**Background**

A start-up restocks convenience stores inside metro stations. It wants to send the goods on ordinary passenger trains outside the rush hour, and needs its first units working in stations this year. The product is a wheeled delivery robot with a screen for a face, which rides lifts and trains among passengers.

**Goals**

- Carry 35 kg of goods in at least 45 litres of lockable space, on two levels.
- Drive at 1.5 m/s, climb a 1:12 ramp laden, and stop from full speed within 0.5 m.
- Turn round inside a 1 m circle, and move straight sideways on a level carriage floor.
- Cross platform gaps of 80 mm and sills of 30 mm, nose or tail first.
- Work six hours on a charge.
- Show a face of at least 12 inches.
- Stop on a touch at nose or tail, or at a button, without relying on software.
- Let staff push it clear of a train door, even with a dead battery.

**Constraints**

- At most 850 mm long, 700 mm wide and 1,100 mm high in every driving pose, so that people see over it and can pass.
- At most 90 kg empty.
- Withstand a 100 N push by hand on the face, or on the door, shut or open.
- Indoor use in stations: dust and spilt drinks, no rain.
- 50 robots a year. Build cost up to €18,000 each, and up to €25,000 for all tooling.
- The maker has assembly and electronics benches, and buys from local moulders, foundries, machinists, sheet-metal and welding shops, printing bureaus, composite and rubber firms, and circuit-board assemblers.

# The design

**What a sill does to one wheel**

1. **Load cases.** I budget 75 kg empty, so 110 kg laden, or 110 × 9.81 / 4 = 270 N a corner. For a sill I take three times that, 810 N up. A 175 mm wheel meeting a 30 mm edge is also pushed back by 810 × 66 / 57.5 = 930 N.

2. **Wheel size.** A 100 mm castor would drop 20 mm into an 80 mm gap. A 175 mm wheel drops 9.7 mm, so all four wheels are 175 × 66 mm with solid tyres.

**Turning in a lift, shifting in a carriage**

3. **Four steered wheels.** Two driven wheels with castors turn on the spot but cannot move sideways. Car steering does neither. So each wheel steers ±90° about its own middle, on a 456 mm wheelbase and 436 mm track. An offset kingpin would need a larger arch.

4. **Drive.** The ramp needs 110 × 9.81 × 0.083 × 0.0875 = 7.8 N m in all. Four direct-drive hub motors give 20 N m rated and 64 N m peak, with no gearbox or chain to carry across the steering. Each turns at 980°/s, which is 1.5 m/s.

5. **Brakes.** A spring-applied 12 N m brake sits beside each drum. Together they give 48 / 0.0875 = 549 N and stop 110 kg in 0.23 m. Each has a latching hand lever for a robot without a battery.

6. **Steering drive.** Twisting a loaded tyre at rest takes about 0.8 × 270 N × 38/4 mm = 2.1 N m, more with a long contact patch. A 3.5 N m gear motor through a 16:48 toothed belt gives 10 N m.

7. **Steering bearings.** The sill's push makes 930 N × 146.5 mm = 136 N m at the kingpin. Two angular contact bearings with load centres 38 mm apart take 3.6 kN each, plus half the push: 4.1 kN against 7.5 kN static.

8. **The wheel's cable.** Run through the 69 mm kingpin, it would twist 90° in that length, 1,300°/m, several times what torsion cable stands. Instead it makes one flat turn round a reel on the fork, inside a cup on the upright, and bends without twisting. Its radius on the reel is 36 mm; the cable allows 32.5.

9. **Suspension.** A single arm from the same frame pivot, 206 mm long to the wheel, would tilt the kingpin 4.5° at 16 mm of bump. Two equal links keep it upright. The spring gives 9 mm × 52 N/mm × 46/96 = 224 N at the wheel. Wheel, fork and steering, about 8 kg, do not hang on it, so at the budgeted mass the laden robot rides 2 to 3 mm high.

**A low frame round the battery**

10. **Chassis.** The 340 × 170 × 115 mm battery lies between two bent 3 mm walls and slides out at the back. A 20 mm plate on each side carries two corners. Bolted sheet needs no welding jig. The beams behind the safety edges are 40 × 15 × 3 mm angles. The drives' peak push, 64 / 0.0875 = 731 N on one end, 130 mm past the last screw, makes 95 N m: about 125 MPa against 240 MPa yield. A 20 mm leg would see over 450 MPa and bend.

**An egg that leaves its tool**

11. **Skins.** Injection moulds for covers this large would exceed the €25,000 on their own. I vacuum form the chassis cover, two body shells and the cargo tray in ABS. The shells part at the body's widest section, so each draws off its tool. Formed walls vary, so their lugs are bonded in a jig and the body shells' screws float in 6 mm holes.

12. **Detail on the skins.** Wings, belly, brow, door and lugs are sintered nylon: no tools, and bosses and laps come free.

13. **Cargo bay.** It is 326 mm wide and about 400 mm deep, with a tray below and a shelf above. The door is at the back, on a motor-driven gooseneck. Its clutch slips at 5 N m if it meets a hand, and a claw draws it shut.

**Stopping without software**

14. **Safe circuit.** The stop button and both safety edges cut one 12 V supply. That drops the contactor and motor torque, and the brakes close. The computer stays on. A second button opens the brakes for pushing. When the main battery is dead, a reserve battery in the nose feeds it: 48 V × 0.6 Ah = 29 Wh holds four 10 W brakes open for over half an hour.

**Making**

- *Formed ABS:* draft everywhere, openings cut afterwards.
- *Sintered PA12:* long pieces split to fit the printer.
- *5052 sheet, 2 to 4 mm:* laser cut and bent, with clinch nuts.
- *6061:* links, carriers, brackets and forks milled, hubs turned, posts and bumper beams sawn from stock.
- *Steel:* axles and kingpins turned from 42CrMo4; cheeks and axle caps in C45, where pins and edges press hard.
- *Bought:* motors, brakes, bearings, belts, dampers, tyres, batteries, drivers, computer, display, sensors and lock.

**Assembly and service**

1. Fit fans and drivers to the walls, then screw floor, walls, rails, reserve battery and bumpers together.
2. Build each hub motor, fork and steering unit; thread its cable through reel and cup before closing the cup.
3. Hang two corners on each side plate, and screw the sides to the frame.
4. Fit deck, power board and battery, then lower the cover and add nose lidar and hatch.
5. Build the cargo frame with computer and display, and screw it to four risers.
6. Slide on the front shell, fit the crown lidar, slide on the rear shell, then snap on the wings and hang the door.

A wheel unplugs and drops out of its fork. Fuses lie under the tray and a lid. Cables run up both sides of the bay and unplug at the deck and the power board.

**Check against the brief**

| Target | Verdict |
|---|---|
| 35 kg, 45 litres | Volume met: 326 × 400 × 387 mm, about 50 litres; load (200 N on the tray, 145 N on the shelf) to be tested |
| 1.5 m/s, 1:12 ramp | Met: 1.5 m/s; 7.8 of 20 N m |
| Stop in 0.5 m | To be tested: 0.23 m plus the brakes' closing time, and more if braking unloads the rear wheels until they slide |
| 1 m circle, sideways | Met as drawn: about 0.88 m, to be checked again with the wheels shielded; wheels turn 90° |
| 80 mm gap, 30 mm sill | To be tested. Lifting the front pair takes 540 N × 66 mm = 36 N m; its motors peak at 32 and the rear wheels push the rest |
| Six hours | To be tested: 960 Wh allows 160 W; computer, display and open brakes take 78 W |
| 12 inch face | Met: 13.3 inch |
| Stop without software | Missed at the corners and higher up: the safety edges span 420 of 570 mm, 71 to 86 mm up. On them and at the button the circuit does it. Before release each edge, with its beam, must run round the corners over the cover's full width, past front wheels that turn about 4 mm behind the beam, and more edges in the same circuit must guard nose and tail higher up. After a touch at 1.5 m/s the robot still runs on at least 0.23 m, but the edge is only 16 mm deep: a deeper edge and a lower speed among people must be worked out |
| Push when dead | To be tested: holding the brake button opens all four brakes from the reserve battery. Each brake also has a lever, but staff must reach all four behind the tyres. Before release the reserve battery's case must grow from 60 to about 72 mm high, and from 56 to about 59 mm wide between the rails: its 16 cells, four layers of four at 14 mm, fill it and leave no room for side walls, the protection board and the 9 mm deep screw holes |
| 850 × 700 × 1,100 mm | Met: 738 × 616 × 1,000, wheels nearly across |
| 90 kg | To be weighed: budget 75 kg, but the assemblies add up to about 83, still without the added edges and wheel shields; the load sums above must rise by at least 7% for that |
| 100 N by hand | To be tested on the face and the door, shut and open: on the open door it puts 2.4 kN on a 6 mm stop pin, whose bending must be worked out first |
| Dust, spills, no rain | Filter mats and a lift-out tray; to be tested |
| €18,000, €25,000 tooling | Not costed; formed skins, printed details and sawn stock serve it. Suppliers' prices, and lead times for first units this year, must still be obtained |

Turned across, the wheels stand outside the cover, by up to about 31 mm at the narrower nose, and can run onto a foot. Before release the cover must shield them, for which (700 − 616) / 2 leaves 42 mm a side. There its lower edge, now 89 mm up and arched to 192 mm over the wheels, must come down until it only just clears a 30 mm sill at full bump, or a shoe still slips under; the brake levers must stay in reach, and the 1 m circle must be checked again. The model does not have these changes yet: it still lacks the longer, deeper and higher safety edges, the larger reserve battery, the wheel shields and the lowered cover edge.

Three open points, then a trade-off I accept:

- The fork's crown is estimated at 150 MPa on a sill, against 240 MPa yield; this needs a strain test, and a fatigue sum for repeated sills.
- The steering cable bends close to its limit, so one corner must be cycled before the first lot.
- At full bump the front steering guard clears the cover by only about 2 mm. Formed walls vary, so the first covers must be measured there, and the guard lowered if they touch.
- The door's arm takes a corner of the bay just under the shelf.

design.py (build123d, millimetres) builds the pieces and their assembly, and ends with product, the parts list, where each made piece names the folder of its shop programs. Its other words: bodies: what moves as one, the first standing still; joins: how the copies of a body hold; joints: a tree, each at 0 in the pose drawn; stops: copies that meet at the end of a range; loops: pins that close a linkage; couples: gears, screws, belts and cables; rolls: how it runs on the floor; springs: their two ends; cables: drawn only; order: each copy with the way it comes from, and how far; show: about six seconds of the product at work; along: threaded on before the wire is fixed; bends: pressed aside as the other moves; carries: the load of its use; yearly: how many are made in a year; spec: the ratings, loads, sizes and flows of such a product; drives: what moves each axis; tools: tool points with their payload. Part 1 of 5:

FILE: design.py
"""Metro-riding delivery robot: four steered hub-motor wheels on sprung links under an egg-shaped cargo body with a face display."""

from bisect import bisect
from functools import cache
from itertools import accumulate
from math import acos, asin, atan2, cos, degrees, dist, hypot, pi, radians, remainder, sin, sqrt, tan, tanh

from build123d import *


# ---------------------------------------------------------------- skin
# The robot faces -X; its left side is -Y.
SEAM_X = -20  # the body's widest section, where its two shells meet
EGG_FRONT, EGG_REAR, EGG_HALF = 260, 296, 242  # from the seam to the chest and to the back; half width
EGG_WAIST, EGG_TOP, EGG_FOOT = 510, 970, 268  # heights of the widest line and of the two poles
EGG_FULL = dict(front=2.3, rear=2.8, top=2.8, foot=3.4)  # how full each quarter is: 2 would be an ellipse
SEAM_DRAFT = (1.2, 55)  # each shell draws in this much over about this depth, to leave its tool
BODY_EDGE = 312  # the shells' lower edge
WALL = 3  # formed shells and printed panels
BOND, TRIM_BOND = 0.15, 0.05  # glue lines on curved faces: inside the shells, and under what is stuck on them
# Lugs are bonded in a jig that holds the shell by its outside; a gap-filling adhesive takes up the scatter of the formed wall
SEAM_GAP = 0.6  # between the two shells
FACE_X, FACE_Z, FACE_TILT = -281, 743, 7.5  # middle of the flange that carries the window, and its lean
FACE_HALF_W, FACE_HALF_H = 186, 158  # window
FACE_CORNERS = ((160, 130), (175, -140))  # where its four arcs would meet, above and below
FACE_CORNER_R = (118, 104)
BEZEL_W, BEZEL_H, BEZEL_R = 9, 6, 4
HOOD_RIM, HOOD_FLARE, HOOD_BLEND = 7, 20, 110  # the hood round the face: edge radius, growth, blend into the body
HOOD_DRAFT = 0.03
CHASSIS_FRONT, CHASSIS_REAR, CHASSIS_HALF = 348, 370, 285
NOSE_TAPER = 0.065  # the sides draw in toward the nose
SILL_Z, TAIL_Z, DECK_Z = 89, 104, 300  # the chassis cover: its lower edge, that edge behind the rear wheels, and its top
DECK_FRONT, DECK_REAR, DECK_HALF = 175, 215, 190  # its flat top
SHOULDER = dict(front=(140, 2.05), rear=(140, 2.8), side=(160, 2.7))  # height at which each wall starts to round, and how full it is
CHASSIS_FULL, CHASSIS_DRAFT = (12, 8), 1.2  # how square its plan is at the sill and at the deck
TRACK, WHEELBASE, TYRE_D, TYRE_W = 436, 456, 175, 66
ARCH_R, ARCH_TOP, ARCH_FEET = 97, 192, (104, 326)
MOUTH_Z, MOUTH_H, MOUTH_X = 183, 54, -309  # the lidar's groove across the nose: middle, height, floor
MOUTH_HALF, MOUTH_R, MOUTH_WALL = 205, 62.5, 4  # its straight part, and the radius in plan with which it runs out
MOUTH_PLAY = 0.7  # its lining is bonded on the opening's lower edge, and adhesive fills this gap over it
SLIT_Z, SLIT_H, SLIT_HALF, SCREEN_T = 178, 13, 200, 2
LIGHT_X, LIGHT_Z, LIGHT_TILT = -316, 235, 33  # middle of the light bar's face, and its lean
LIGHT_HALF, LIGHT_LOOP_L, LIGHT_LOOP_H, LIGHT_LINE, LIGHT_BAR, LIGHT_PROUD = 222, 72, 32, 6, 4, 2.5
BELLY_R, BELLY_Z = 156, 330
VENT_Z, VENT_RINGS, VENT_PITCH, VENT_D = 448, 4, 5, 2  # the round patch of holes in the belly
EDGE_HALF, EDGE_DEPTH, EDGE_PROUD = 210, 16, 10  # the black safety edge under the nose, and how far it stands before the cover
WING_X, WING_FOOT, WING_TOP, WING_WAIST, WING_HALF_L, WING_OUT = -8, 421, 799, 540, 158, 278
GRILLE_X, GRILLE_Z, GRILLE_SLOTS, GRILLE_PITCH, GRILLE_W, GRILLE_H = -15, 548, 7, 18, 7, 72
POST_X, POST_D, HEIGHT = -104, 30, 1000  # the lidar on the crown
BROW_LINE, BROW_AXIS = ((-259, 908), (-254, 926), (-244, 941), (-226, 947), (-195, 946), (-140, 938)), 745  # its middle section, and the height it is swept about
BROW_EDGE, CAMERA_LEAD = 1.5, (-212, 22)  # least thickness of its edge; place and size of the hole under it
CAMERA_X, CAMERA_Z, CAMERA_W, CAMERA_H, CAMERA_L = -253, 924, 44, 11, 16  # in the brow

FACE = Plane((FACE_X, 0, FACE_Z), x_dir=(0, -1, 0), z_dir=(-cos(radians(FACE_TILT)), 0, sin(radians(FACE_TILT))))
LIGHT = Plane((LIGHT_X, 0, LIGHT_Z), x_dir=(0, -1, 0), z_dir=(-cos(radians(LIGHT_TILT)), 0, sin(radians(LIGHT_TILT))))
AROUND = 64  # points on a section

# ---------------------------------------------------------------- standard parts
UP, DOWN, AFT, FORE, RIGHT, LEFT = (0, 0, 1), (0, 0, -1), (1, 0, 0), (-1, 0, 0), (0, 1, 0), (0, -1, 0)
SIDES = (-1, 1)
PITCH = {3: 0.5, 4: 0.7, 5: 0.8, 6: 1, 8: 1.25}
CLEAR = {3: 3.4, 4: 4.5, 5: 5.5, 6: 6.6, 8: 9}  # ISO 273 clearance holes
CAP_HEAD = {3: (5.5, 2.5), 4: (7, 3), 5: (8.5, 4), 6: (10, 5), 8: (13, 6)}  # ISO 4762: head, key
BUTTON_HEAD = {3: (5.7, 1.65, 2), 4: (7.6, 2.2, 2.5), 5: (9.5, 2.75, 3), 6: (10.5, 3.3, 4), 8: (14, 4.4, 5)}  # ISO 7380: head, height, key
SUNK_HEAD = {4: (8.96, 2.5), 5: (11.2, 3)}  # ISO 10642: head, key
CLINCH = {3: (4.2, 6.3, 1.5), 4: (5.4, 7.9, 2), 5: (6.4, 8.7, 2)}  # self-clinching nuts: hole, body, height
INSERT_D, INSERT_L, DOOR_INSERT = 5, 8, (6, 10)  # M4 heat-set insert; the M5 one
FLOAT_HOLE = 6  # for an M4 screw under a large washer, where a formed shell meets the frame
STANDOFF_D, STANDOFF_L = 4.2, 14  # M3 clinch standoff
TAPPING_D, TAPPING_PILOT, TAPPING_DEPTH = 2.9, 2.2, 8.5
END_THREAD, M6_THREAD = 19, 13  # depths of the blind M8 and M6 holes
GROMMET_HOLE, GROMMET_BORE = 25, 19
TIE_W, TIE_T, TIE_HEAD = 2.5, 1, (5, 3.6, 4.7)  # cable tie
CABLE_BEND = 3.2  # radius of a cable's fixed bends, in diameters
PIN_D, BUSH_D, BUSH_L, BUSH_FLANGE = 8, 10, 10, 1  # ISO 7379 shoulder screws in flanged polymer bushes
WHEEL_BEARING, KING_BEARING = (17, 35, 10, 22.8), (20, 42, 12, 27)  # 6003 and 7004: bore, outside, width, inner ring
RING_GROOVE, RING_SLOT, RING_T = 44.5, 1.85, 1.75  # DIN 472, 42 bore
LEAD_IN, SLIP, PRESS, END_PLAY = 0.5, 0.04, 0.03, 0.1
ON_SHAFT, IN_HOUSING = 0.01, 0.015  # interference of the bearings' seats: m5 and N7
ON_AXLE = -0.01  # g6: the wheel bearings' inner rings stand still, and slide
WAVE_WASHER = (17.2, 24, 0.25, 0.6)  # bore, outside, sheet, fitted height; 1.7 high when free
LOCATOR_D, LOCATOR_SEAT = 6, 10  # ISO 8734 dowels that set the suspension's geometry, and how deep they sit in each piece

# ---------------------------------------------------------------- hub motor
# Wheel frame: z runs outboard from the tyre's middle, y is up.
AXLE_Z, RIM_D, TYRE_R = TYRE_D / 2, 140, 14
TREAD_NOTCHES, NOTCH_W, NOTCH_DEPTH, NOTCH_START = 36, 4, 3, 19  # round each shoulder of the tyre
DRUM_BACK, DRUM_FLOOR, DRUM_MOUTH = -26, -21, 22
SPIGOT_D, SPIGOT_FLATS, SPIGOT_END, SPIGOT_ROOT = 36, 33, -46, -33  # drives the brake's disc
SEAL_D, SEAL_W, RELIEF_D = 26, 5, 31  # lip seal 17 x 26 x 5, and the relief beside each bearing
ROTOR_D, ROTOR_BORE, ROTOR_Z, MAGNETS = 124, 118, (-16, 10), 20
STATOR_D, STATOR_Z, STATOR_YOKE, STATOR_SLOTS, TOOTH_W = 111, (-15, 9), (60, 74), 18, 7
STATOR_SEAT, STATOR_HUB, STATOR_WEB = 22, (2, 14), 6
KEY_W, KEY_L, KEY_Z, KEY_FLOOR, KEY_ROOF = 6, 14, 10, 7.5, 13.8  # DIN 6885 A key of the stator: size, middle, and its ways from the axis
LEAD_HOLE = (21, 6)  # in the stator's web, for the encoder's lead
LID_FACE, LID_SPIGOT, LID_FLANGE, LID_BOLTS, LID_THREAD = 20, 16, 27, 132, 9  # the hub's outer cover
ORING_Z, ORING_W, ORING_ROOT = 17.5, 2.65, 120.9  # groove for a 120 x 2 O-ring
AXLE_END, AXLE_COLLAR, AXLE_BORE, AXLE_BORE_END, AXLE_FLAT, AXLE_SLOT = -71, 25, 8, -4, 7, (-19, 0)
BRAKE_D, BRAKE_Z, DISC_D, DISC_Z, BRAKE_BOLTS = 94, (-53, -34), 76, (-40, -36), (20, 28)
LEVER_REACH, LEVER_W, LEVER_Z = 68, 10, (-50, -46)  # the brake's hand release
READER_R, READER_PITCH = 24, 20  # the wheel's encoder

# ---------------------------------------------------------------- steering
# Steering frame: z is the kingpin's axis, from the floor; y runs outboard.
FORK_W, LEG_T, LEG_FOOT, CROWN_Z = 60, 15, 81, (178, 188)
LEG_Y = (BRAKE_Z[0] - LEG_T, BRAKE_Z[0])
CAP_T, CAP_BOLTS, CABLE_SLOT = 15, 18, (16, 122, 172)  # axle cap; width and ends of the leg's slot, which passes the motor's plug
CROWN_HOLE, PILOT_DEPTH, KING_SINK = (22, -41), 3.5, (11, 4)  # size and place of the cable's way through the crown; the kingpin's seat; its screws' counterbores
PLUG_Z, PLUG_W, PLUG_SOCKET, PLUG_FLANGE, PLUG_SCREWS = (146, 169), 15, 13, 3, 14.5  # where the wheel unplugs
PILOT_D, KING_BOLTS, DOWEL_D, DOWEL_L, DOWEL_DEPTH = 24, 36, 5, 14, 6.5
PULLEY_Z, PULLEY_WEB, PULLEY_RECESS, PULLEY_BOSS = (200, 217), 205, 58, 50
FLANGE_D, FLANGE_TOP, SHOULDER_D, KING_FOOT, KING_TOP = 48, 215, 26, 185, 254
KING_Z, KING_RELIEF = (222, 246), (18.4, 244, 246.5)  # the bearing pair; relief of the M20 x 1 thread
BELT_PITCH, BELT_TEETH, BELT_W, PINION_TEETH, PULLEY_TEETH = 5, 80, 15, 16, 48  # HTD 5M
BELT_BACK, BELT_LAND, BELT_TOOTH = 1.17, 0.57, ((0.58, 1.94), (1.07, 1.61), (1.44, 0.97), (1.8, 0))
GROOVE_R, GROOVE_DEPTH = 1.6, 2.2  # HTD 5M pulley grooves
GUARD_Z, GUARD_R, GUARD_T, GUARD_TAB, GUARD_BOLTS = (197.7, 222), (17.6, 42.5), 1.6, 3, (190, 203)  # the belt's guard
GUARD_SHOULDER = (6, 0.5)  # height and slope of its shoulder round the pulley, which clears the cover at full bump
STEER_RANGE, STEER_OVERRUN = 90, 3  # the controller's range, and how far past it the hard stops lie
SKIRT_BORE, SKIRT_FOOT, STEER_PIN_SEAT = 49, 208, 16  # a dowel, this deep in the kingpin's flange, meets the ends of a skirt under the carrier's boss
# The wheel's cable crosses the steering in one flat, slack turn, like a clock spring: it winds on and off a reel on the fork, inside a cup on the upright
COIL_D, COIL_ROOM, COIL_START, COIL_RUN = 6.5, 7, -45, 25  # the cable, the height of its room, where it leaves the connector, and its straight between reel and loop
REEL_D, REEL_CORE, REEL_TOP, REEL_ROUND, REEL_GAP, REEL_PLAY = 92, 66, 196.5, 1.5, 1, 0.2  # flange, core and its nose's corners; its gap to the cup, and its play on the fork
REEL_GROOVE, REEL_MOUTH, REEL_RIB = 6.8, (5.5, 17), (3, 30, 2.5)  # the cable's groove; width and length of its open part; the ribs beside the crown
CUP_PLAN, CUP_R, CUP_NOTCH = ((48, 43.5), (-90, 43.5), (-90, -105), (-25, -105), (48, -32)), 40, 22  # its inside, from the kingpin; half width of the notch over the reel's flange
CUP_SCREWS, CUP_EAR, CUP_EAR_Y = ((52, 209), (-85, 179)), 5, (-10, 3)  # they join cup and guard, in ears that reach this far round them and to each side
HORN_R, HORN_BEARING, HORN_ENTRY, HORN_TURN, HORN_TONGUE = 55, 30, 6, 135, (4, 7)  # the cup's outlet; its tongue's waist and end
SPAN_BOW = (-9, -85, 266)  # from the horn to the wall's clip the cable arches through here, slack for the suspension

# ---------------------------------------------------------------- upright and suspension
# Corner frame: x runs from the robot's middle to the wheel, y = 0 is the wheel's plane.
KINGPIN_X, CORNER_Y = WHEELBASE / 2, TRACK / 2
CARRIER_HALF, CARRIER_BOSS, CARRIER_Z, CARRIER_LIP = 23, 54, (216, 231, 249), 37  # boss's foot, arm's foot, top
CARRIER_THREAD, READER_THREAD, GUARD_THREAD, PLATE_THREAD = 17, 7, 8.5, 10.5
CHEEK_T, CHEEK_X, CHEEK_FOOT, CHEEK_KNEE = 10, (90, 132, 178), 92, 227
CARRIER_CHAMFER, CHEEK_DROP = 3.5, 2  # the boss's top edge and the cheek's nose clear the cover at full bump
CHEEK_BOLTS, CHEEK_DOWELS, PIN_FIT = (111, 133.5, 156), (98, 169), 0.02  # the outer pivots' pins and the dowels are pressed in by this much
DOWEL_SLOT = (7, LOCATOR_D + SLIP)  # a cheek's second dowel only clocks it, in a slot that points at the first
MOTOR_D, MOTOR_L, MOTOR_PILOT, MOTOR_BOLTS, MOTOR_SHAFT, MOTOR_GLAND_Z = 42, 98, 22, 32, 10, 138
MOTOR_KEY = 3  # DIN 6885 key on the motor's shaft
PLATE_Z, PLATE_BOLTS, TAKE_UP = (188, 198), 13, 1.5  # the motor's plate slides this far each way
PIVOT_X, PIVOT_Z, LINK_L, LINK_T, LINK_HALF = 22, (104, 172), 96, 20, 44
LOWER_BRIDGE, UPPER_BRIDGE, BRIDGE_R = (15, 62), (15, 25), 5
BUMP, DROOP = 16, 14  # wheel travel
DAMPER_ARM, DAMPER_L, EYE_D, EYE_SLOT, EYE_ROOM = 46, 146, 18, 14, 13
LINK_PLAY, PIN_SEAT = 0.3, 8  # at each side of a link; how deep a pivot's shoulder sits in the bracket
PIN_HEAD_D, PIN_HEAD_Y = 14, 32.8  # counterbore for the damper's pin
SPRING_WIRE, SPRING_D, SPRING_COILS, SPRING_FREE, SPRING_L, SPRING_SEAT = 5, 34, 5, 105, 96, 22
DAMPER_TUBE, COLLAR_D, RETAINER_D, RETAINER_T, RETAINER_LIP, BUMP_STOP_D = (23, 96), 20, 36, 3, 2, 18
BRACKET_HALF, BRACKET_R, BRACKET_FILLET, BRACKET_BOLTS = CARRIER_HALF + CHEEK_T, 12, 11, (20, (138, 208))
OUTRIGGER_T, OUTRIGGER_BOLTS, OUTRIGGER_DECK_BOLTS = 20, (105, 155, 205, 255), (118, 148)

# ---------------------------------------------------------------- chassis frame
PLATE_T, SIDE_T, PANEL_T = 4, 3, 2  # 5052 sheet; bends have an inside radius of the thickness plus 1
FRAME_HALF, FRAME_END, FRAME_Z = 100, 285, (78, DECK_Z - WALL - PLATE_T)
FRAME_FLANGE, FRAME_TOP_END, FRAME_END_Z, FRAME_SCREW_Y = 70, 165, 215, 82
FLOOR_SCREWS, DECK_SCREWS = (-250, -85, 85, 250), (-120, -40, 40, 120)
BEAM, BEAM_TIP, BEAM_SCREWS, BEAM_LEAD = (40, 15, 3), 20, (13, (-80, 0, 80)), (60, 81.5)  # the angle behind each safety edge, its width at the ends, which clear the turning wheels, its screws, the hole for the lead
FLANK_SENSOR, FLANK_Y, FLANK_SCREWS = (30, 46, 18), 227, (212, 232)  # it looks out under the sill
FILTER = (70, 6)  # a mat behind each wall's air slots
RAIL_Y, RAIL_END, RAIL_W, RAIL_H, SKID_H, RAIL_SCREWS = 40, 270, 20, 12, 8, (-240, -80, 80, 240)
BATTERY_X, BATTERY_HALF, BATTERY_H, BATTERY_SCREW_X, GUIDE_PINS = (-168, 172), 85, 115, 186, (70, 108)
RESERVE, RESERVE_X, RESERVE_FEET, RESERVE_SOCKET = (60, 56, 60), -244, 20, (8, 42)  # the reserve battery, between the rails in the nose: it opens the brakes when the main one is dead
BULKHEAD_X, BULKHEAD_Z, BULKHEAD_SCREWS = -172, (92, 255), (110, 240)
NOSE_X, NOSE_Z, NOSE_SCREWS, NOSE_SEAT = -282, (130, 164), (138, 156), 20  # the lidar's bracket, and the ledge that it stands on
TAB, TAB_HOLE = 26, 17  # flanges of the 2 mm panels, and their screws from the outer face
NOSE_LIDAR_X, NOSE_LIDAR_D, NOSE_LIDAR_H = -303, 34, 28
FAN_X, FAN_Z, FAN_S, FAN_PITCH, FAN_BORE, FAN_T = -228, 122, 40, 32, 37, 10
DRIVER, DRIVER_X, DRIVER_Z, DRIVER_SOCKETS = (100, 120, 32), 72, 165, 20  # size, middle, pitch of its five sockets
BOX, BOX_Y, BOX_Z = (76, 110, 28), 45, 180  # converter and sensor hub
DEPTH_CAMERA, DEPTH_WINDOW, DEPTH_SCREWS = (90, 26, 25), (60, 12), 38
DECK_X, DECK_PLATE_HALF, NECK_X, NECK_HALF, NECK_R = (-165, 180), 182, (-135, 155), 160, 40
NECK_SEAL = (16, 17, 2)  # foam: width, free height, and how far it stands out from the shells' edge
COVER_SCREWS = [(x, side * y) for x, y in ((-150, 50), (167, 50), (-60, 170), (60, 170)) for side in SIDES]
NOSE_GROMMET, TAIL_GROMMET = (-116, 52), (138, 30)
COUPLER, COUPLER_D, COUPLER_Z = (-76, 46), 16, (-15, 48)  # M12 connectors at which the body unplugs: place, thread in the deck, ends
CLIP_X, CLIP_Z, CLIP_D, CLIP_BAND, CLIP_SCREW = 150, 268, 10, 1.2, 13  # P-clips for the corners' cables
BOARD_X, BOARD, BOARD_T, BOARD_SCREWS = 30, (180, 130), 1.6, ((-85, 0, 85), 60)  # power board
PORTS = {  # its sockets, from its middle
    "battery": (-77, -22), "contactor": (-77, 0), "converter": (-49, -28), "coil": (-81, 17), "lights": (-81, 29), "front edge": (-81, 41),
    "reserve": (-81, -40), "front left": (-57, -50), "front right": (-57, 50), "rear left": (57, -50), "rear right": (57, 50),
    "computer": (-26, 57), "release": (-12, 57), "resistor": (11, 57), "door": (27, 57), "stop": (-20, -56), "lock": (20, -56),
    "rear edge": (82, -47), "battery data": (82, -36), "left flank": (82, -21), "key": (82, -6), "left sonar": (82, 9), "right sonar": (82, 25), "right flank": (82, 41),
}
CONTACTOR_X, CONTACTOR_D, CONTACTOR_H, CONTACTOR_FEET = -102, 36, 34, 25
RESISTOR, RESISTOR_AT, RESISTOR_FEET = (50, 15, 16), (36, 143), (20, 11)  # it takes the motors' braking energy
HATCH_X, HATCH_HALF, HATCH_TOP, HATCH_RIM, HATCH_LAP = 350, 105, 223, 5, 12  # battery hatch
HATCH_OPENING, HATCH_FRAME_T, HATCH_SCREWS = (90, 210), 10, (97, (114, 200))
HATCH_ROWS, HATCH_COLUMN, KEY_D, SOCKET_D, SONAR_D, DOCK_SCREWS = (122, 186), 66, 19, 20, 18, 28
PEG_D, PEG_HOLE, PEG_Y = 3, 3.6, 12  # a peg leads each LED's light through the cover
PEGS = [(x, PEG_Y) for x in range(8, 201, 16)] + [(x, PEG_Y + (LIGHT_BAR + LIGHT_LINE) / 2 - LIGHT_LOOP_H) for x in (196, 176)]  # of one half
LED_BOARD, LED_BOARD_DEPTH, LED_SCREWS, LED_SCREW_Y, LED_PORT = (420, 36), 15, (-136, 22, 136), -5, (-40, -4)

# ---------------------------------------------------------------- cargo body
RISERS, RISER_D = [(x, side * 120) for x in (-105, 125) for side in SIDES], 20
BAY_Z, BAY_HALF, BAY_FRONT, BAY_GAP = (389, 785), 163, -202, 8  # the walls end this far inside the back's skin
POSTS_X, POST_W, WALL_SCREWS, LINER_SCREWS = (-140, 110), 20, (420, 616, 755), (420, 590, 765)
SHELF_Z, SHELF_X, SHELF_LIP = 600, (-172, 222), 14
SERVICE_OPENING, SERVICE_LAP, GASKET_T = (250, 150), 16, (2, 1.5)  # in the bay's floor, over the power board; its gasket, free and pressed
TRAY_FOOT, TRAY_H, TRAY_T, TRAY_DRAFT, TRAY_R = ((-195, 152), (216, 152), (232, 95)), 20, 2.5, 10, (16, 6)  # it passes the door's opening
TRAY_FIELD = (296, 268)  # raised over the lid and the risers' screws; a spill gathers round it
HARNESS = (20, 183)  # grommets in floor and roof
FLOOR_TAIL, ROOF_TAIL, TAIL_TAB = ((215, 160), (237, 95)), ((188, 160), (219, 95)), 85  # each ends in a bent tab, of this half width
WING_BOSSES, BOSS_D, BOSS_HOLE = [(x, z) for x in (-95, 80) for z in (480, 690)], 14, 18
STUD_HOLE, BARB, BARB_FLATS, STUD_SLIT = 8, 0.5, 6, (2.4, 32)  # the wings' studs snap into the bay's walls, and are freed from inside
SPEAKER, SPEAKER_Y, SPEAKER_SCREWS, SPEAKER_LEAD = (66, 54, 16), 261, (27, 21), (-60, 600)
SEAM_LAP = (14, 770, 52)  # under the seam on the crown: to each side of it; the height and the angle from upright at which its ends are cut square
BELLY_LAP, BELLY_LUGS = 12, (70, 435)
FACE_LAP, FACE_LUG, FACE_LUG_Z = 22, (16, 30), 720
# The front depth camera looks through the face's window. It sees the floor from 0.5 m before the front axle to 3 m; laden, the robot stops from 1.5 m/s in 0.23 m.
EYE_AT, EYE_TILT, EYE_NOTCH = (-283, 618), 35, (100, 594)  # its place and tilt; width and foot of the notch in the flange
LUG_Y, LUG_Z, LUG_EAR, LOWER_LUG, UPPER_LUG = 70, (408, 747), (8, 20), (200, 150, (376, 382)), (762, 778)
DISPLAY, DISPLAY_DEPTH, VESA, DISPLAY_SCREWS = (305, 195, 16), 6, 75, (-180, (-35, 0, 35))
MAST_FACE, MAST_HALF, MAST_TOP, MAST_SCREWS, CROWN_FOOT, CROWN_SCREWS = -91, 20, 951, (-68, 10), 920, (928, 944)  # the crown lidar's bracket
COMPUTER, COMPUTER_X, MODEM, MODEM_AT = (140, 130, 50), 70, (80, 56, 24), (-90, -110)
DOOR_HALF, DOOR_Z, DOOR_LAP, DOOR_R, DOOR_GAP, DOOR_OPENS = 165, (387, 765), 9, 40, 2, 100
HINGE_X, HINGE_Y, HINGE_Z, HINGE_W, HINGE_EAR, HINGE_BACK, HINGE_R = 160, 184, 576, 36, 10, 12, 4.5
ARM_T, ARM_W, ARM_R, ARM_SWEEP, ARM_PAD, ARM_BAR, ARM_SCREWS = 15, 14, 99, -128, 248, 10, (25, 65)  # the door's gooseneck
DOOR_PAD, DOOR_GROOVE = (10, 132, 14), (6, ARM_T + 1)  # ends and half height of the door's pad; depth and width of its groove, which takes the arm's plate as rolled
DOOR_MOTOR_D, DOOR_MOTOR_L, DOOR_MOTOR_BOLTS = 36, 120, (18.5, 13)
HINGE_NOSE, HINGE_CHAMFER, STOP_PIN, STOP_PIN_ARM = 23, 5, (6, 40), 14.5  # the pin that the open door's arm meets, and how far out along it
LOCK, LOCK_AT, LOCK_SCREWS, STAPLE_X = (60, 70, 14), (190, -120), (-12, 24), 244
STOP_Z, STOP_HOLE = 865, 22.5  # stop button on the back
RELEASE_Y = 70  # beside it: the key that frees the door, and the button that holds the brakes open


# ---------------------------------------------------------------- features that many pieces share
ON_FOOT = (Align.CENTER, Align.CENTER, Align.MIN)


def at(x, y, z, way=UP):
    """A place whose z axis points this way: out of a hole, or toward a screw's head."""
    return Plane((x, y, z), z_dir=way).location


def across(side):
    return (0, side, 0)


def ring_of(circle, count, z=0, start=0):
    return [Rot(0, 0, start + 360 * k / count) * Pos(circle / 2, 0, z) for k in range(count)]


def corners(x, y, z=0, way=UP):
    return [at(a * x, b * y, z, way) for a in SIDES for b in SIDES]


def moved(places, rise):
    return [place * Pos(0, 0, rise) for place in places]


def block(x, y, z, mode=Mode.ADD):
    """A box between three pairs of limits."""
    with Locations((sum(x) / 2, sum(y) / 2, sum(z) / 2)):
        Box(abs(x[1] - x[0]), abs(y[1] - y[0]), abs(z[1] - z[0]), mode=mode)


def rod(d, low, high, mode=Mode.ADD):
    with Locations((0, 0, low)):
        Cylinder(d / 2, high - low, align=ON_FOOT, mode=mode)


def drill(places, d, depth):
    with Locations(*places):
        rod(d, -depth, 0, Mode.SUBTRACT)


def tap(places, size, depth):
    """Blind tapped holes: the pilot goes three pitches past the thread."""
    drill(places, size, depth)
    drill(places, round(size - PITCH[size], 1), depth + 3 * PITCH[size])


def countersink(places, size, depth):
    drill(places, CLEAR[size], depth)
    head = round(SUNK_HEAD[size][0], 1)
    with Locations(*moved(places, -head / 2)):
        Cone(0, head / 2, head / 2, align=ON_FOOT, mode=Mode.SUBTRACT)


def turned(profile):
    """Revolves a list of (radius, z) about z."""
    with BuildSketch(Plane.XZ) as section:
        Polygon(*profile, align=None)
    revolve(section.sketch, Axis.Z)


def folded(plane, line, thickness, low, high):
    """Bent sheet: the line runs through the middle of the metal, and is drawn out from low to high."""
    with BuildSketch(plane.offset(low)) as section:
        with BuildLine():
            FilletPolyline(*line, radius=1.5 * thickness + 1)
        trace(line_width=thickness)
    extrude(section.sketch, high - low, dir=plane.z_dir)


def mirrored(piece):
    with BuildPart() as left:
        add(piece)
        mirror(about=Plane.XZ, mode=Mode.REPLACE)
    return left.part


def grip(height, points):
    """Hexagon socket in a head that ends at this height."""
    with BuildSketch(Plane.XY.offset(height)) as socket:
        RegularPolygon(points / 2, 6, major_radius=False)
    extrude(socket.sketch, -0.55 * points, mode=Mode.SUBTRACT)


# ---------------------------------------------------------------- standard parts
def shank(size, length):
    tip = 0.1 * size
    return [(0, -length), (size / 2 - tip, -length), (size / 2, tip - length)]


def make_cap_screw(size, length):
    head, key = CAP_HEAD[size]
    with BuildPart() as screw:
        turned([*shank(size, length), (size / 2, 0), (head / 2, 0), (head / 2, 0.9 * size), (head / 2 - 0.1 * size, size), (0, size)])
        grip(size, key)
    return screw.part


def make_button_screw(size, length):
    head, height, key = BUTTON_HEAD[size]
    with BuildPart() as screw:
        with BuildSketch(Plane.XZ):
            with BuildLine():
                Polyline((0.7 * key, height), (0, height), *shank(size, length), (size / 2, 0), (head / 2, 0), (head / 2, 0.15 * height))
                RadiusArc((0.7 * key, height), (head / 2, 0.15 * height), 0.6 * head)
            make_face()
        revolve(axis=Axis.Z)
        grip(height, key)
    return screw.part


def make_countersunk_screw(size, length):
    head, key = SUNK_HEAD[size]
    with BuildPart() as screw:
        turned([*shank(size, length), (size / 2, (size - head) / 2), (head / 2, 0), (0, 0)])
        grip(0, key)
    return screw.part


def make_tapping_screw(length):
    with BuildPart() as screw:
        turned([(0, -length), (0.3, -length), (TAPPING_D / 2, 2.3 - length), (TAPPING_D / 2, 0), (2.75, 0), (2.75, 1.4), (1.8, 2.4), (0, 2.4)])
        block((-1.5, 1.5), (-0.3, 0.3), (1, 3), Mode.SUBTRACT)
        block((-0.3, 0.3), (-1.5, 1.5), (1, 3), Mode.SUBTRACT)
    return screw.part


def make_set_screw(length):
    with BuildPart() as screw:
        turned([*shank(4, length), (2, 0), (0, 0)])
        grip(0, 2)
    return screw.part


def make_shoulder_screw(length):
    r = PIN_D / 2
    with BuildPart() as screw:
        turned([*shank(6, 11), (3, -2.6), (2.3, -2.6), (2.3, 0), (r - 0.2, 0), (r, 0.2), (r, length), (6.5, length), (6.5, length + 5), (6, length + 5.5), (0, length + 5.5)])
        grip(length + 5.5, 4)
    return screw.part


def make_lock_nut():
    with BuildPart() as nut:
        with BuildSketch():
            RegularPolygon(6.5, 6, major_radius=False)
        extrude(amount=6.8)
        turned([(0, 6.8), (6.1, 6.8), (5.2, 9.2), (0, 9.2)])
        rod(8, 0, 9.2, Mode.SUBTRACT)
    return nut.part


def make_ring(bore, outside, height):
    """Washers, standoffs, inserts and magnetic rings."""
    with BuildPart() as ring:
        rod(outside, min(height, 0), max(height, 0))
        rod(bore, -abs(height), abs(height), Mode.SUBTRACT)
    return ring.part


def make_clinch_nut(size):
    hole, body, height = CLINCH[size]
    with BuildPart() as nut:
        turned([(size / 2, -0.9), (hole / 2, -0.9), (hole / 2, 0), (body / 2, 0), (body / 2, height), (size / 2, height)])
    return nut.part


def make_wave_washer():
    bore, outside, sheet, height = WAVE_WASHER
    wave, turns = (height - sheet) / 2, [k * pi / 18 for k in range(36)]
    rims = [Edge.make_spline([(d / 2 * cos(t), d / 2 * sin(t), wave + wave * cos(3 * t)) for t in turns], periodic=True) for d in (bore, outside)]
    with BuildPart() as washer:
        extrude(Face.make_surface_from_curves(*rims), sheet, dir=UP)
    return washer.part


def make_dowel(d, length):
    with BuildPart() as pin:
        rod(d, 0, length)
        chamfer(pin.edges().filter_by(GeomType.CIRCLE), LEAD_IN)
    return pin.part


def make_pivot_pin():
    """Its outer end is tapped for a puller."""
    with BuildPart() as pin:
        add(make_dowel(PIN_D, CHEEK_T + BUSH_L))
        drill([at(0, 0, CHEEK_T + BUSH_L)], 5, 8)
    return pin.part


def make_bush():
    """Its flange stands on z = 0."""
    bore, end = PIN_D / 2 + 0.03, BUSH_FLANGE - BUSH_L
    with BuildPart() as bush:
        turned([(bore, end), (BUSH_D / 2 - 0.4, end), (BUSH_D / 2, end + 0.7), (BUSH_D / 2, 0), (7.5, 0), (7.5, BUSH_FLANGE), (bore, BUSH_FLANGE)])
    return bush.part


def make_inner_ring(bearing):
    bore, _, width, ring = bearing
    with BuildPart() as inner:
        turned([(bore / 2 + LEAD_IN, 0), (ring / 2, 0), (ring / 2, width), (bore / 2 + LEAD_IN, width), (bore / 2, width - LEAD_IN), (bore / 2, LEAD_IN)])
    return inner.part


def make_outer_ring(bearing):
    """With its balls and seals."""
    _, outside, width, ring = bearing
    r, land, lip = outside / 2, outside / 2 - 2.5, ring / 2 + 0.05
    with BuildPart() as outer:
        turned([(lip, 0.3), (land, 0.3), (land, 0), (r - LEAD_IN, 0), (r, LEAD_IN), (r, width - LEAD_IN), (r - LEAD_IN, width), (land, width), (land, width - 0.3), (lip, width - 0.3)])
    return outer.part


def make_circlip():
    r = RING_GROOVE / 2
    with BuildPart() as clip:
        with BuildSketch():
            Circle(r)
            with Locations((0, -0.8)):
                Circle(r - 3.3, mode=Mode.SUBTRACT)
            with Locations((-6, -18.3), (6, -18.3)):
                Circle(2.9)
                Circle(1.25, mode=Mode.SUBTRACT)
            Rectangle(7, RING_GROOVE, align=(Align.CENTER, Align.MAX), mode=Mode.SUBTRACT)
        extrude(amount=RING_T)
    return clip.part


def make_cable_bush(bore, hole):
    """Its collar stands on z = 0."""
    with BuildPart() as bush:
        turned([(bore / 2, -7), (hole / 2 - 0.3, -7), (hole / 2, -6), (hole / 2, 0), (hole / 2 + 2, 0), (hole / 2 + 2, 1), (bore / 2 + 0.6, 1), (bore / 2, 0.4)])
    return bush.part


def make_grommet():
    """For a plate from z = 0 down."""
    bore, hole = GROMMET_BORE / 2, GROMMET_HOLE / 2
    with BuildPart() as grommet:
        turned([(bore, 2), (hole + 1.5, 2), (hole + 2.5, 0), (hole, 0), (hole, -PLATE_T), (hole + 1.5, -PLATE_T), (hole, -PLATE_T - 2), (bore, -PLATE_T - 2)])
    return grommet.part


def norm(a, b, n):
    return (abs(a) ** n + abs(b) ** n) ** (1 / n)


def solve(f, low, high):
    """Where f turns from negative to positive."""
    for _ in range(28):
        mid = (low + high) / 2
        low, high = (mid, high) if f(mid) < 0 else (low, mid)
    return low


def spread(points, shares):
    """Points at these shares of a line's length."""
    run = [0, *accumulate(dist(a, b) for a, b in zip(points, points[1:]))]
    spots = [(min(bisect(run, s * run[-1]), len(run) - 1), s * run[-1]) for s in shares]
    return [Vector(points[i - 1]) + (Vector(points[i]) - Vector(points[i - 1])) * ((s - run[i - 1]) / (run[i] - run[i - 1])) for i, s in spots]


def lofted(rings, inset, first, last):
    """The solid through rings of points, drawn in by inset square to its surface. first, last: its two end planes."""
    wires = []
    for i, ring in enumerate(rings):
        before, after, points = rings[max(i - 1, 0)], rings[min(i + 1, len(rings) - 1)], []
        for j, p in enumerate(ring):
            along = sum(((b - a).normalized() for a, b in ((before[j], p), (p, after[j])) if a is not b), Vector())
            around = (ring[(j + 1) % len(ring)] - p).normalized() + (p - ring[j - 1]).normalized()
            q = p - around.cross(along).normalized() * inset
            if i == 0:
                q -= first.z_dir * (q - first.origin).dot(first.z_dir)
            if i == len(rings) - 1:
                q = p - last.z_dir * ((p - last.origin).dot(last.z_dir) + inset)
            points.append(q)
        wires.append(Wire([Edge.make_spline(points, periodic=True, parameters=list(range(len(points) + 1)))]))
    return Solid.make_loft(wires)


def egg(x, y, z):
    """Negative inside the body's egg."""
    length, n = (EGG_FRONT, EGG_FULL["front"]) if x < SEAM_X else (EGG_REAR, EGG_FULL["rear"])
    height, m = (EGG_TOP - EGG_WAIST, EGG_FULL["top"]) if z > EGG_WAIST else (EGG_WAIST - EGG_FOOT, EGG_FULL["foot"])
    return norm(norm((x - SEAM_X) / length, y / EGG_HALF, n), (z - EGG_WAIST) / height, m) - 1 + SEAM_DRAFT[0] * tanh(abs(x - SEAM_X) / SEAM_DRAFT[1]) / EGG_HALF


def egg_reach(z, way):
    """From the seam's middle at height z to the egg."""
    return solve(lambda r: egg(SEAM_X + r * way[0], r * way[1], z + r * way[2]), 0, 600)


def face_outline(grow=0):
    (top_x, top_y), (low_x, low_y) = FACE_CORNERS
    with BuildSketch() as window:
        with BuildLine():
            ThreePointArc((top_x, top_y), (0, FACE_HALF_H), (-top_x, top_y))
            ThreePointArc((-top_x, top_y), (-FACE_HALF_W, -20), (-low_x, low_y))
            ThreePointArc((-low_x, low_y), (0, -FACE_HALF_H), (low_x, low_y))
            ThreePointArc((low_x, low_y), (FACE_HALF_W, -20), (top_x, top_y))
        make_face()
        fillet(window.vertices().group_by(Axis.Y)[-1], FACE_CORNER_R[0])
        fillet([v for v in window.vertices() if abs(v.Y - low_y) < 0.01], FACE_CORNER_R[1])
        if grow:
            offset(amount=grow)
    return window.sketch


def past_seam(ring, way):
    """Two more rings beyond the seam, with draft: the formed sheet is trimmed there."""
    middle = Vector(SEAM_X, 0, EGG_WAIST)
    return [[p + Vector(way * step, 0, 0) + (p - middle).normalized() * step * 0.03 for p in ring] for step in (28, 14)]


@cache
def face_rim():
    rim = face_outline(BEZEL_W + 2).wire()
    return sorted((atan2(p.Y, p.X), p.length) for p in rim.positions([k / 1440 for k in range(1440)]))


def hood_edge(turn):
    """Where the hood starts to round into the face's flange, and the way out from the face's middle."""
    out = FACE.x_dir * cos(turn) + FACE.y_dir * sin(turn)
    return FACE.origin + out * face_rim()[bisect(face_rim(), (remainder(turn, 2 * pi),)) - 1][1] - FACE.z_dir * HOOD_RIM, out


def head_point(edge, share):
    """The egg with the hood blended into it, a share of the way from the seam to this point of the hood's edge."""
    wide, deep = hypot(edge.Y, edge.Z - FACE_Z), SEAM_X - edge.X
    lean = atan2(deep, wide) * share
    way = (-sin(lean), edge.Y / wide * cos(lean), (edge.Z - FACE_Z) / wide * cos(lean))
    body = egg_reach(FACE_Z, way)
    hood = solve(lambda r: r * cos(lean) - wide - HOOD_FLARE * (1 - min(r * sin(lean) / deep, 1) ** 3), 0, 600)
    blend = HOOD_BLEND * (1 - 0.8 * share**12)
    swell = (max(hood - body, 0) + max(1 - abs(hood - body) / blend, 0) ** 3 * blend / 6) * sin(min(share / 0.7, 1) * pi / 2) ** 2
    room = egg_reach(FACE_Z, (0, edge.Y / wide, (edge.Z - FACE_Z) / wide)) / (cos(lean) + HOOD_DRAFT * sin(lean)) - body  # up to the cone that still leaves the tool
    r = body + (swell * room / norm(swell, room, 10) if room > 0.001 else room)
    return SEAM_X + r * way[0], r * way[1], FACE_Z + r * way[2]


@cache
def front_rings():
    """Sections of the front shell, from the seam over the hood to the face's flange."""
    lines = []
    for j in range(AROUND):
        edge, out = hood_edge(-pi / 2 + 2 * pi * j / AROUND - 0.42 * sin(2 * pi * j / AROUND))
        points = spread([head_point(edge, k / 200) for k in range(201)], [1 - (1 - k / 30) ** 1.6 for k in range(31)])
        run = (points[-1] - points[-2]).normalized()
        corner = points[-1] - run * ((points[-1] - FACE.origin).dot(FACE.z_dir) / run.dot(FACE.z_dir))
        end = corner - out * HOOD_RIM
        lines.append(points + [points[-1] * (1 - t) ** 2 + corner * 2 * t * (1 - t) + end * t * t for t in (0.2, 0.4, 0.6, 0.8, 1)])
    rings = [list(ring) for ring in zip(*lines)]
    return past_seam(rings[0], 1) + rings


@cache
def rear_rings():
    lines = []
    for j in range(AROUND):
        turn = -pi / 2 - 2 * pi * j / AROUND
        side, line = Vector(0, -EGG_HALF * cos(turn), 350 * sin(turn)).normalized(), []
        for k in range(121):
            lean = radians(85) * k / 120
            way = Vector(sin(lean), side.Y * cos(lean), side.Z * cos(lean))
            line.append(tuple(Vector(SEAM_X, 0, EGG_WAIST + 50) + way * egg_reach(EGG_WAIST + 50, tuple(way))))
        lines.append(spread(line, [k / 24 for k in range(25)]))
    rings = [list(ring) for ring in zip(*lines)]
    return past_seam(rings[0], -1) + rings


@cache
def front_body(inset=0):
    return lofted(front_rings(), inset, Plane.YZ.offset(SEAM_X + 28), FACE)


@cache
def rear_body(inset=0):
    rings = rear_rings()
    top, foot = rings[-1][AROUND // 2], rings[-1][0]
    back = Plane((top + foot) / 2, z_dir=(top.Z - foot.Z, 0, foot.X - top.X))
    return lofted(rings, inset, Plane.YZ.offset(SEAM_X - 28), back)


def chassis_wall(which, foot, deck, z):
    start, full = SHOULDER[which]
    foot -= (z - SILL_Z) * tan(radians(CHASSIS_DRAFT))
    return deck + (foot - deck) * (1 - min(max(z - start, 0) / (DECK_Z - start), 1) ** full) ** (1 / full)


@cache
def chassis_rings():
    """Level sections of the chassis cover: rounded rectangles from below the sill up to the deck."""
    walls = lambda z: (chassis_wall("front", CHASSIS_FRONT, DECK_FRONT, z), chassis_wall("rear", CHASSIS_REAR, DECK_REAR, z), chassis_wall("side", CHASSIS_HALF, DECK_HALF, z))
    heights = [DECK_Z - (DECK_Z - SILL_Z + 24) * (1 - k / 400) ** 3 for k in range(401)]
    rings = []
    for level in spread([(walls(z)[1], walls(z)[2], z) for z in heights], [k / 22 for k in range(23)]):
        z = solve(lambda z: level.X + level.Y - sum(walls(z)[1:]), 0, DECK_Z)
        front, rear, half = walls(z)
        n, ring = CHASSIS_FULL[1] + (CHASSIS_FULL[0] - CHASSIS_FULL[1]) * (half - DECK_HALF) / (CHASSIS_HALF - DECK_HALF), []
        for quarter, (length, side) in enumerate(((rear, 1), (-front, 1), (-front, -1), (rear, -1))):
            turns = [pi / 2 * k / 24 + 0.14 * sin(2 * pi * k / 24) for k in range(25)]
            points = [Vector(length * cos(t) / norm(cos(t), sin(t), n), side * half * sin(t) / norm(cos(t), sin(t), n), z) for t in turns]
            points = [Vector(p.X, p.Y * (1 - NOSE_TAPER * (min(p.X, 0) / length) ** 2), z) for p in points]
            ring += (points[::-1] if quarter % 2 else points)[:-1]
        rings.append(ring)
    return rings


@cache
def chassis_body(inset=0):
    rings = chassis_rings()
    return lofted(rings, inset, Plane.XY.offset(rings[0][0].Z), Plane.XY.offset(DECK_Z))


@cache
def body_skin():
    return [max(shell.faces(), key=lambda f: len(f.edges())) for shell in (front_body(), rear_body())]


# ---------------------------------------------------------------- hub motor
WHEEL = Plane((0, 0, AXLE_Z), x_dir=FORE, z_dir=RIGHT).location  # in the steering frame
LID_HOLES = ring_of(LID_BOLTS, 6, DRUM_MOUTH)
READER_HOLES = [at(side * READER_PITCH / 2, READER_R, STATOR_WEB) for side in SIDES]
BRAKE_HOLES = [at(side * BRAKE_BOLTS[0], BRAKE_BOLTS[1], BRAKE_Z[0], DOWN) for side in SIDES]


def make_tyre():
    r, rim, half = TYRE_D / 2, RIM_D / 2, TYRE_W / 2
    with BuildPart() as tyre:
        with BuildSketch(Plane.XZ) as section:
            Polygon((rim, -DRUM_MOUTH), (rim + 2, -half), (r, -half), (r, half), (rim + 2, half), (rim, DRUM_MOUTH), align=None)
            fillet(section.vertices().group_by(Axis.X)[-1], TYRE_R)
            with Locations(*[(r, z) for z in (-13, 0, 13)]):
                Circle(1.5, mode=Mode.SUBTRACT)  # tread grooves
        revolve(axis=Axis.Z)
        with BuildSketch(Plane.XZ) as notch:
            Polygon((r + 1, NOTCH_START), (r - NOTCH_DEPTH, NOTCH_START), (r - TYRE_R + 1, half + 1), (r + 1, half + 1), align=None)
            mirror(about=Plane.XZ)
        cut = extrude(notch.sketch, NOTCH_W / 2, both=True, mode=Mode.PRIVATE)
        with PolarLocations(0, TREAD_NOTCHES, 180 / TREAD_NOTCHES):
            add(cut, mode=Mode.SUBTRACT)
    return tyre.part


def drum_profile():
    """The bore from the mouth, the rim, and the back from the spigot's end."""
    rotor, seat, rim, spigot, foot = ROTOR_D / 2, (WHEEL_BEARING[1] - IN_HOUSING) / 2, RIM_D / 2, SPIGOT_D / 2, DRUM_FLOOR - WHEEL_BEARING[2]
    bore = [(rotor + LEAD_IN, DRUM_MOUTH), (rotor, DRUM_MOUTH - 1.5), (rotor, ROTOR_Z[0]), (ROTOR_BORE / 2, ROTOR_Z[0]), (ROTOR_BORE / 2, DRUM_FLOOR),
            (seat + LEAD_IN, DRUM_FLOOR), (seat, DRUM_FLOOR - LEAD_IN), (seat, foot), (RELIEF_D / 2, foot), (RELIEF_D / 2, foot - 1), (SEAL_D / 2, foot - 1), (SEAL_D / 2, SPIGOT_END + LEAD_IN)]
    back = [(spigot - LEAD_IN, SPIGOT_END), (spigot, SPIGOT_END + LEAD_IN), (spigot, SPIGOT_ROOT), (spigot + 6, SPIGOT_ROOT), (spigot + 13, DRUM_BACK), (rim - 1, DRUM_BACK), (rim, DRUM_BACK + 1)]
    return bore, [(rim - LEAD_IN, DRUM_MOUTH), (rim, DRUM_MOUTH - LEAD_IN)], back


def make_hub_drum():
    bore, rim, back = drum_profile()
    with BuildPart() as drum:
        turned([*bore, (SEAL_D / 2 + LEAD_IN, SPIGOT_END), *back, *rim[::-1]])
        for side in SIDES:
            block((side * SPIGOT_FLATS / 2, side * SPIGOT_D), (-SPIGOT_D, SPIGOT_D), (SPIGOT_END, BRAKE_Z[1]), Mode.SUBTRACT)
        tap(LID_HOLES, 4, LID_THREAD)
    return drum.part

def lid_profile():
    """The bore and the spigot from the inner face, and the outer face from its middle."""
    spigot, seat, edge, foot = ROTOR_D / 2 - SLIP, (WHEEL_BEARING[1] - IN_HOUSING) / 2, RIM_D / 2 - 0.2, LID_FACE + WHEEL_BEARING[2]
    bore = [(spigot - 4, LID_SPIGOT), (spigot - 4, LID_FACE), (seat + LEAD_IN, LID_FACE), (seat, LID_FACE + LEAD_IN), (seat, foot), (RELIEF_D / 2, foot), (RELIEF_D / 2, foot + 1)]
    rim = [(spigot - LEAD_IN, LID_SPIGOT), (spigot, LID_SPIGOT + LEAD_IN), (spigot, DRUM_MOUTH), (edge, DRUM_MOUTH)]
    return bore, rim, [(24, TYRE_W / 2), (57, LID_FLANGE + 2), (59, LID_FLANGE), (edge, LID_FLANGE)]


def make_hub_cover():
    bore, rim, face = lid_profile()
    groove = [(rim[1][0], ORING_Z), (ORING_ROOT / 2, ORING_Z), (ORING_ROOT / 2, ORING_Z + ORING_W), (rim[1][0], ORING_Z + ORING_W)]
    with BuildPart() as cover:
        turned([(0, bore[-1][1]), *bore[::-1], *rim[:2], *groove, *rim[2:], *face[::-1], (0, face[0][1])])
        drill(moved(LID_HOLES, LID_FLANGE - DRUM_MOUTH), CLEAR[4], LID_FLANGE - DRUM_MOUTH)
    return cover.part


def axle_profile():
    """From the inboard end and from the outboard end, each up to the collar."""
    journal, seat, collar, tip = (WHEEL_BEARING[0] + ON_AXLE) / 2, (STATOR_SEAT + PRESS) / 2, AXLE_COLLAR / 2, LID_FACE + WHEEL_BEARING[2] - LEAD_IN
    shoulder = DRUM_FLOOR + WAVE_WASHER[3]  # the wave washer lies between it and the inboard bearing
    inboard = [(journal - LEAD_IN, AXLE_END), (journal, AXLE_END + 1), (journal, shoulder), (collar - 0.3, shoulder), (collar, shoulder + 0.3)]
    outboard = [(journal - LEAD_IN, tip), (journal, tip - 1), (journal, LID_FACE), (seat - LEAD_IN, LID_FACE), (seat, LID_FACE - 1.5), (seat, STATOR_HUB[0]), (collar, STATOR_HUB[0])]
    return inboard, outboard


def make_axle():
    inboard, outboard = axle_profile()
    bore = AXLE_BORE / 2
    with BuildPart() as axle:
        turned([(0, AXLE_BORE_END + bore * tan(radians(20))), (bore, AXLE_BORE_END), (bore, AXLE_END + 1), (bore + 1, AXLE_END), *inboard, *outboard[::-1], (0, outboard[0][1])])
        block((-AXLE_COLLAR, AXLE_COLLAR), (-AXLE_COLLAR, -AXLE_FLAT), (LEG_Y[0] - END_PLAY, LEG_Y[1] + END_PLAY), Mode.SUBTRACT)  # the cap lies in this flat
        with BuildSketch(Plane.XZ):
            SlotCenterPoint((0, sum(AXLE_SLOT) / 2), (0, AXLE_SLOT[1] - bore), AXLE_BORE)
        extrude(amount=AXLE_COLLAR, mode=Mode.SUBTRACT)  # the cable's way out to the winding
        with BuildSketch(Plane.XZ.offset(KEY_FLOOR)):
            with Locations((0, KEY_Z)):
                SlotOverall(KEY_L, KEY_W, rotation=90)
        extrude(amount=KEY_W, mode=Mode.SUBTRACT)
    return axle.part


def make_stator_key():
    with BuildPart() as key:
        with BuildSketch():
            SlotOverall(KEY_L, KEY_W)
        extrude(amount=KEY_W)
        chamfer(key.edges().filter_by(Plane.XY), 0.3)
    return key.part


def make_hub_stator():
    low, high = STATOR_Z
    with BuildPart() as stator:
        with BuildSketch(Plane.XY.offset(low)):
            Circle(STATOR_D / 2)
            Circle(STATOR_D / 2 - 3, mode=Mode.SUBTRACT)
            with PolarLocations(STATOR_D / 2, STATOR_SLOTS, 180 / STATOR_SLOTS):
                Rectangle(10, 2.5, mode=Mode.SUBTRACT)
            with PolarLocations((STATOR_D + STATOR_YOKE[1]) / 4 - 1, STATOR_SLOTS):
                Rectangle((STATOR_D - STATOR_YOKE[1]) / 2, TOOTH_W)
            Circle(STATOR_YOKE[1] / 2)
            Circle(STATOR_YOKE[0] / 2, mode=Mode.SUBTRACT)
        extrude(amount=high - low)
        rod(STATOR_YOKE[0] + 1, STATOR_HUB[0], STATOR_WEB)
        rod(STATOR_SEAT + 12, *STATOR_HUB)
        block((-9, 9), (-STATOR_YOKE[0] / 2, -26), (-9, STATOR_HUB[0]))  # terminals and Hall sensors
        rod(STATOR_SEAT, *STATOR_HUB, Mode.SUBTRACT)
        block((-KEY_W / 2, KEY_W / 2), (-KEY_ROOF, 0), STATOR_HUB, Mode.SUBTRACT)
        drill(READER_HOLES, 3, STATOR_WEB - STATOR_HUB[0])
        drill([at(side * LEAD_HOLE[0], 0, STATOR_WEB) for side in SIDES], LEAD_HOLE[1], STATOR_WEB - STATOR_HUB[0])
    return stator.part


def make_hub_winding():
    low, high = STATOR_Z
    root = STATOR_YOKE[1] / 2 + 1
    with BuildPart() as coil:
        with BuildSketch(Plane.YZ.offset(root)):
            with Locations((0, (low + high) / 2)):
                RectangleRounded(TOOTH_W + 6, high - low + 8, 4)
                Rectangle(TOOTH_W, high - low, mode=Mode.SUBTRACT)
        extrude(amount=13)
    with BuildPart() as winding:
        turned([(root + 1, low - 5), (root + 4, low - 5), (root + 4, low - 3), (root + 1, low - 3)])  # the phase rings
        with PolarLocations(0, STATOR_SLOTS):
            add(coil.part)
    return winding.part


def make_hub_rotor():
    low, high = ROTOR_Z
    with BuildPart() as rotor:
        with BuildSketch(Plane.XY.offset(low)):
            Circle(ROTOR_D / 2 - SLIP)
            Circle(STATOR_D / 2 + 0.5, mode=Mode.SUBTRACT)
            with PolarLocations(ROTOR_BORE / 2 - 2, MAGNETS):
                Rectangle(4, 2, mode=Mode.SUBTRACT)  # between the magnets
        extrude(amount=high - low)
        chamfer(rotor.edges().filter_by(GeomType.CIRCLE).group_by(SortBy.RADIUS)[-1], LEAD_IN)
    return rotor.part


def make_hub_seal():
    r, out = WHEEL_BEARING[0] / 2, SEAL_D / 2
    with BuildPart() as seal:
        turned([(r + 1, 0), (out, 0), (out, SEAL_W), (out - 1.2, SEAL_W), (out - 1.2, 1.4), (r + 2, 1.4), (r + 2, SEAL_W - 0.4), (r + 1, SEAL_W - 0.4), (r, SEAL_W - 1.4)])
    return seal.part


def make_hub_o_ring():
    with BuildPart() as ring:
        Torus(61, 1)
    return ring.part


def make_encoder_reader():
    """Its foot is on z = 0."""
    with BuildPart() as reader:
        with BuildSketch():
            SlotCenterToCenter(READER_PITCH, 6)
        extrude(amount=3)
        block((-6, 6), (-5, 5), (0, 11.5))
        drill([at(side * READER_PITCH / 2, 0, 3) for side in SIDES], CLEAR[3], 3)
    return reader.part


def make_brake_body():
    (back, front), (low, high), bore = BRAKE_Z, DISC_Z, SPIGOT_D / 2 + 2
    with BuildPart() as brake:
        turned([(bore, back), (BRAKE_D / 2, back), (BRAKE_D / 2, front), (bore, front), (bore, high + END_PLAY), (DISC_D / 2 + 1, high + END_PLAY), (DISC_D / 2 + 1, low - END_PLAY), (bore, low - END_PLAY)])
        drill(BRAKE_HOLES, 5, 10)
    return brake.part


def make_brake_disc():
    with BuildPart() as disc:
        rod(DISC_D, *DISC_Z)
        with BuildSketch():
            Circle(SPIGOT_D / 2 + END_PLAY)
            Rectangle(SPIGOT_FLATS + END_PLAY, DISC_D, mode=Mode.INTERSECT)
        extrude(amount=SPIGOT_END, mode=Mode.SUBTRACT)
    return disc.part


def make_brake_lever():
    """Pulled past centre, it holds the brake open until it is pushed back; its cam lies in the brake"""
    with BuildPart() as lever:
        with BuildSketch(Plane.XY.offset(LEVER_Z[0])):
            SlotCenterPoint((BRAKE_D / 2, 0), (LEVER_REACH - LEVER_W / 2, 0), LEVER_W)
            Circle(BRAKE_D / 2, mode=Mode.SUBTRACT)
        extrude(amount=LEVER_Z[1] - LEVER_Z[0])
    return lever.part


# ---------------------------------------------------------------- steering
KING_HOLES = ring_of(KING_BOLTS, 4, start=45)
KING_SINKS = [hole * Rot(180, 0, 0) for hole in moved(KING_HOLES, CROWN_Z[0])]
CAP_HOLES = [at(side * CAP_BOLTS, sum(LEG_Y) / 2, LEG_FOOT, DOWN) for side in SIDES]
DOWEL_AT = Pos(KING_BOLTS / 2, 0, 0)
STEER_PIN_AT = at(-FLANGE_D / 2, 0, (PULLEY_WEB + FLANGE_TOP) / 2, FORE)
PLUG_HOLES = [at(side * PLUG_SCREWS, LEG_Y[1], sum(PLUG_Z) / 2, RIGHT) for side in SIDES]
PINION_R, PULLEY_R = (teeth * BELT_PITCH / (2 * pi) for teeth in (PINION_TEETH, PULLEY_TEETH))


def belt_slant(centres):
    return asin((PULLEY_R - PINION_R) / centres)


def belt_length(centres):
    slant = belt_slant(centres)
    return 2 * centres * cos(slant) + PINION_R * (pi - 2 * slant) + PULLEY_R * (pi + 2 * slant)


BELT_CENTRES = solve(lambda centres: belt_length(centres) - BELT_TEETH * BELT_PITCH, 60, 200)
PINION_X = KINGPIN_X - BELT_CENTRES
COIL_FLOOR, COIL_Z, COIL_R = GUARD_Z[0] - COIL_ROOM, GUARD_Z[0] - COIL_ROOM / 2, (REEL_CORE + COIL_ROOM) / 2
REEL_BEARING = degrees(acos(COIL_R / -COIL_START))  # where the cable meets the core


def coil_plane(radius, bearing):
    """An upright plane that touches a circle round the kingpin at the coil's height. The bearing counts from inboard."""
    return Plane(Rot(0, 0, bearing) * Pos(0, -radius, COIL_Z) * Plane.XZ.location)


def reel_way():
    """The cable's line from the wheel connector to the reel's core."""
    reach = COIL_R * tan(radians(REEL_BEARING))
    with BuildLine(coil_plane(COIL_R, REEL_BEARING)) as way:
        FilletPolyline((-reach, PLUG_Z[1] - COIL_Z), (-reach, 0), (0, 0), radius=CABLE_BEND * COIL_D)
    return way.wire()


def horn_way():
    """The cable's line out of the cup: up, and back toward the frame."""
    with BuildLine(coil_plane(HORN_R, HORN_BEARING)) as way:
        Line((-HORN_ENTRY, 0), (0, 0))
        CenterArc((0, CABLE_BEND * COIL_D), CABLE_BEND * COIL_D, -90, HORN_TURN)
    return way.wire()


def horn_section(end):
    """A plane across the horn's start (0) or end (1); its y points to the outside of the bend."""
    return Plane(horn_way() @ end, x_dir=coil_plane(HORN_R, HORN_BEARING).z_dir, z_dir=horn_way() % end)
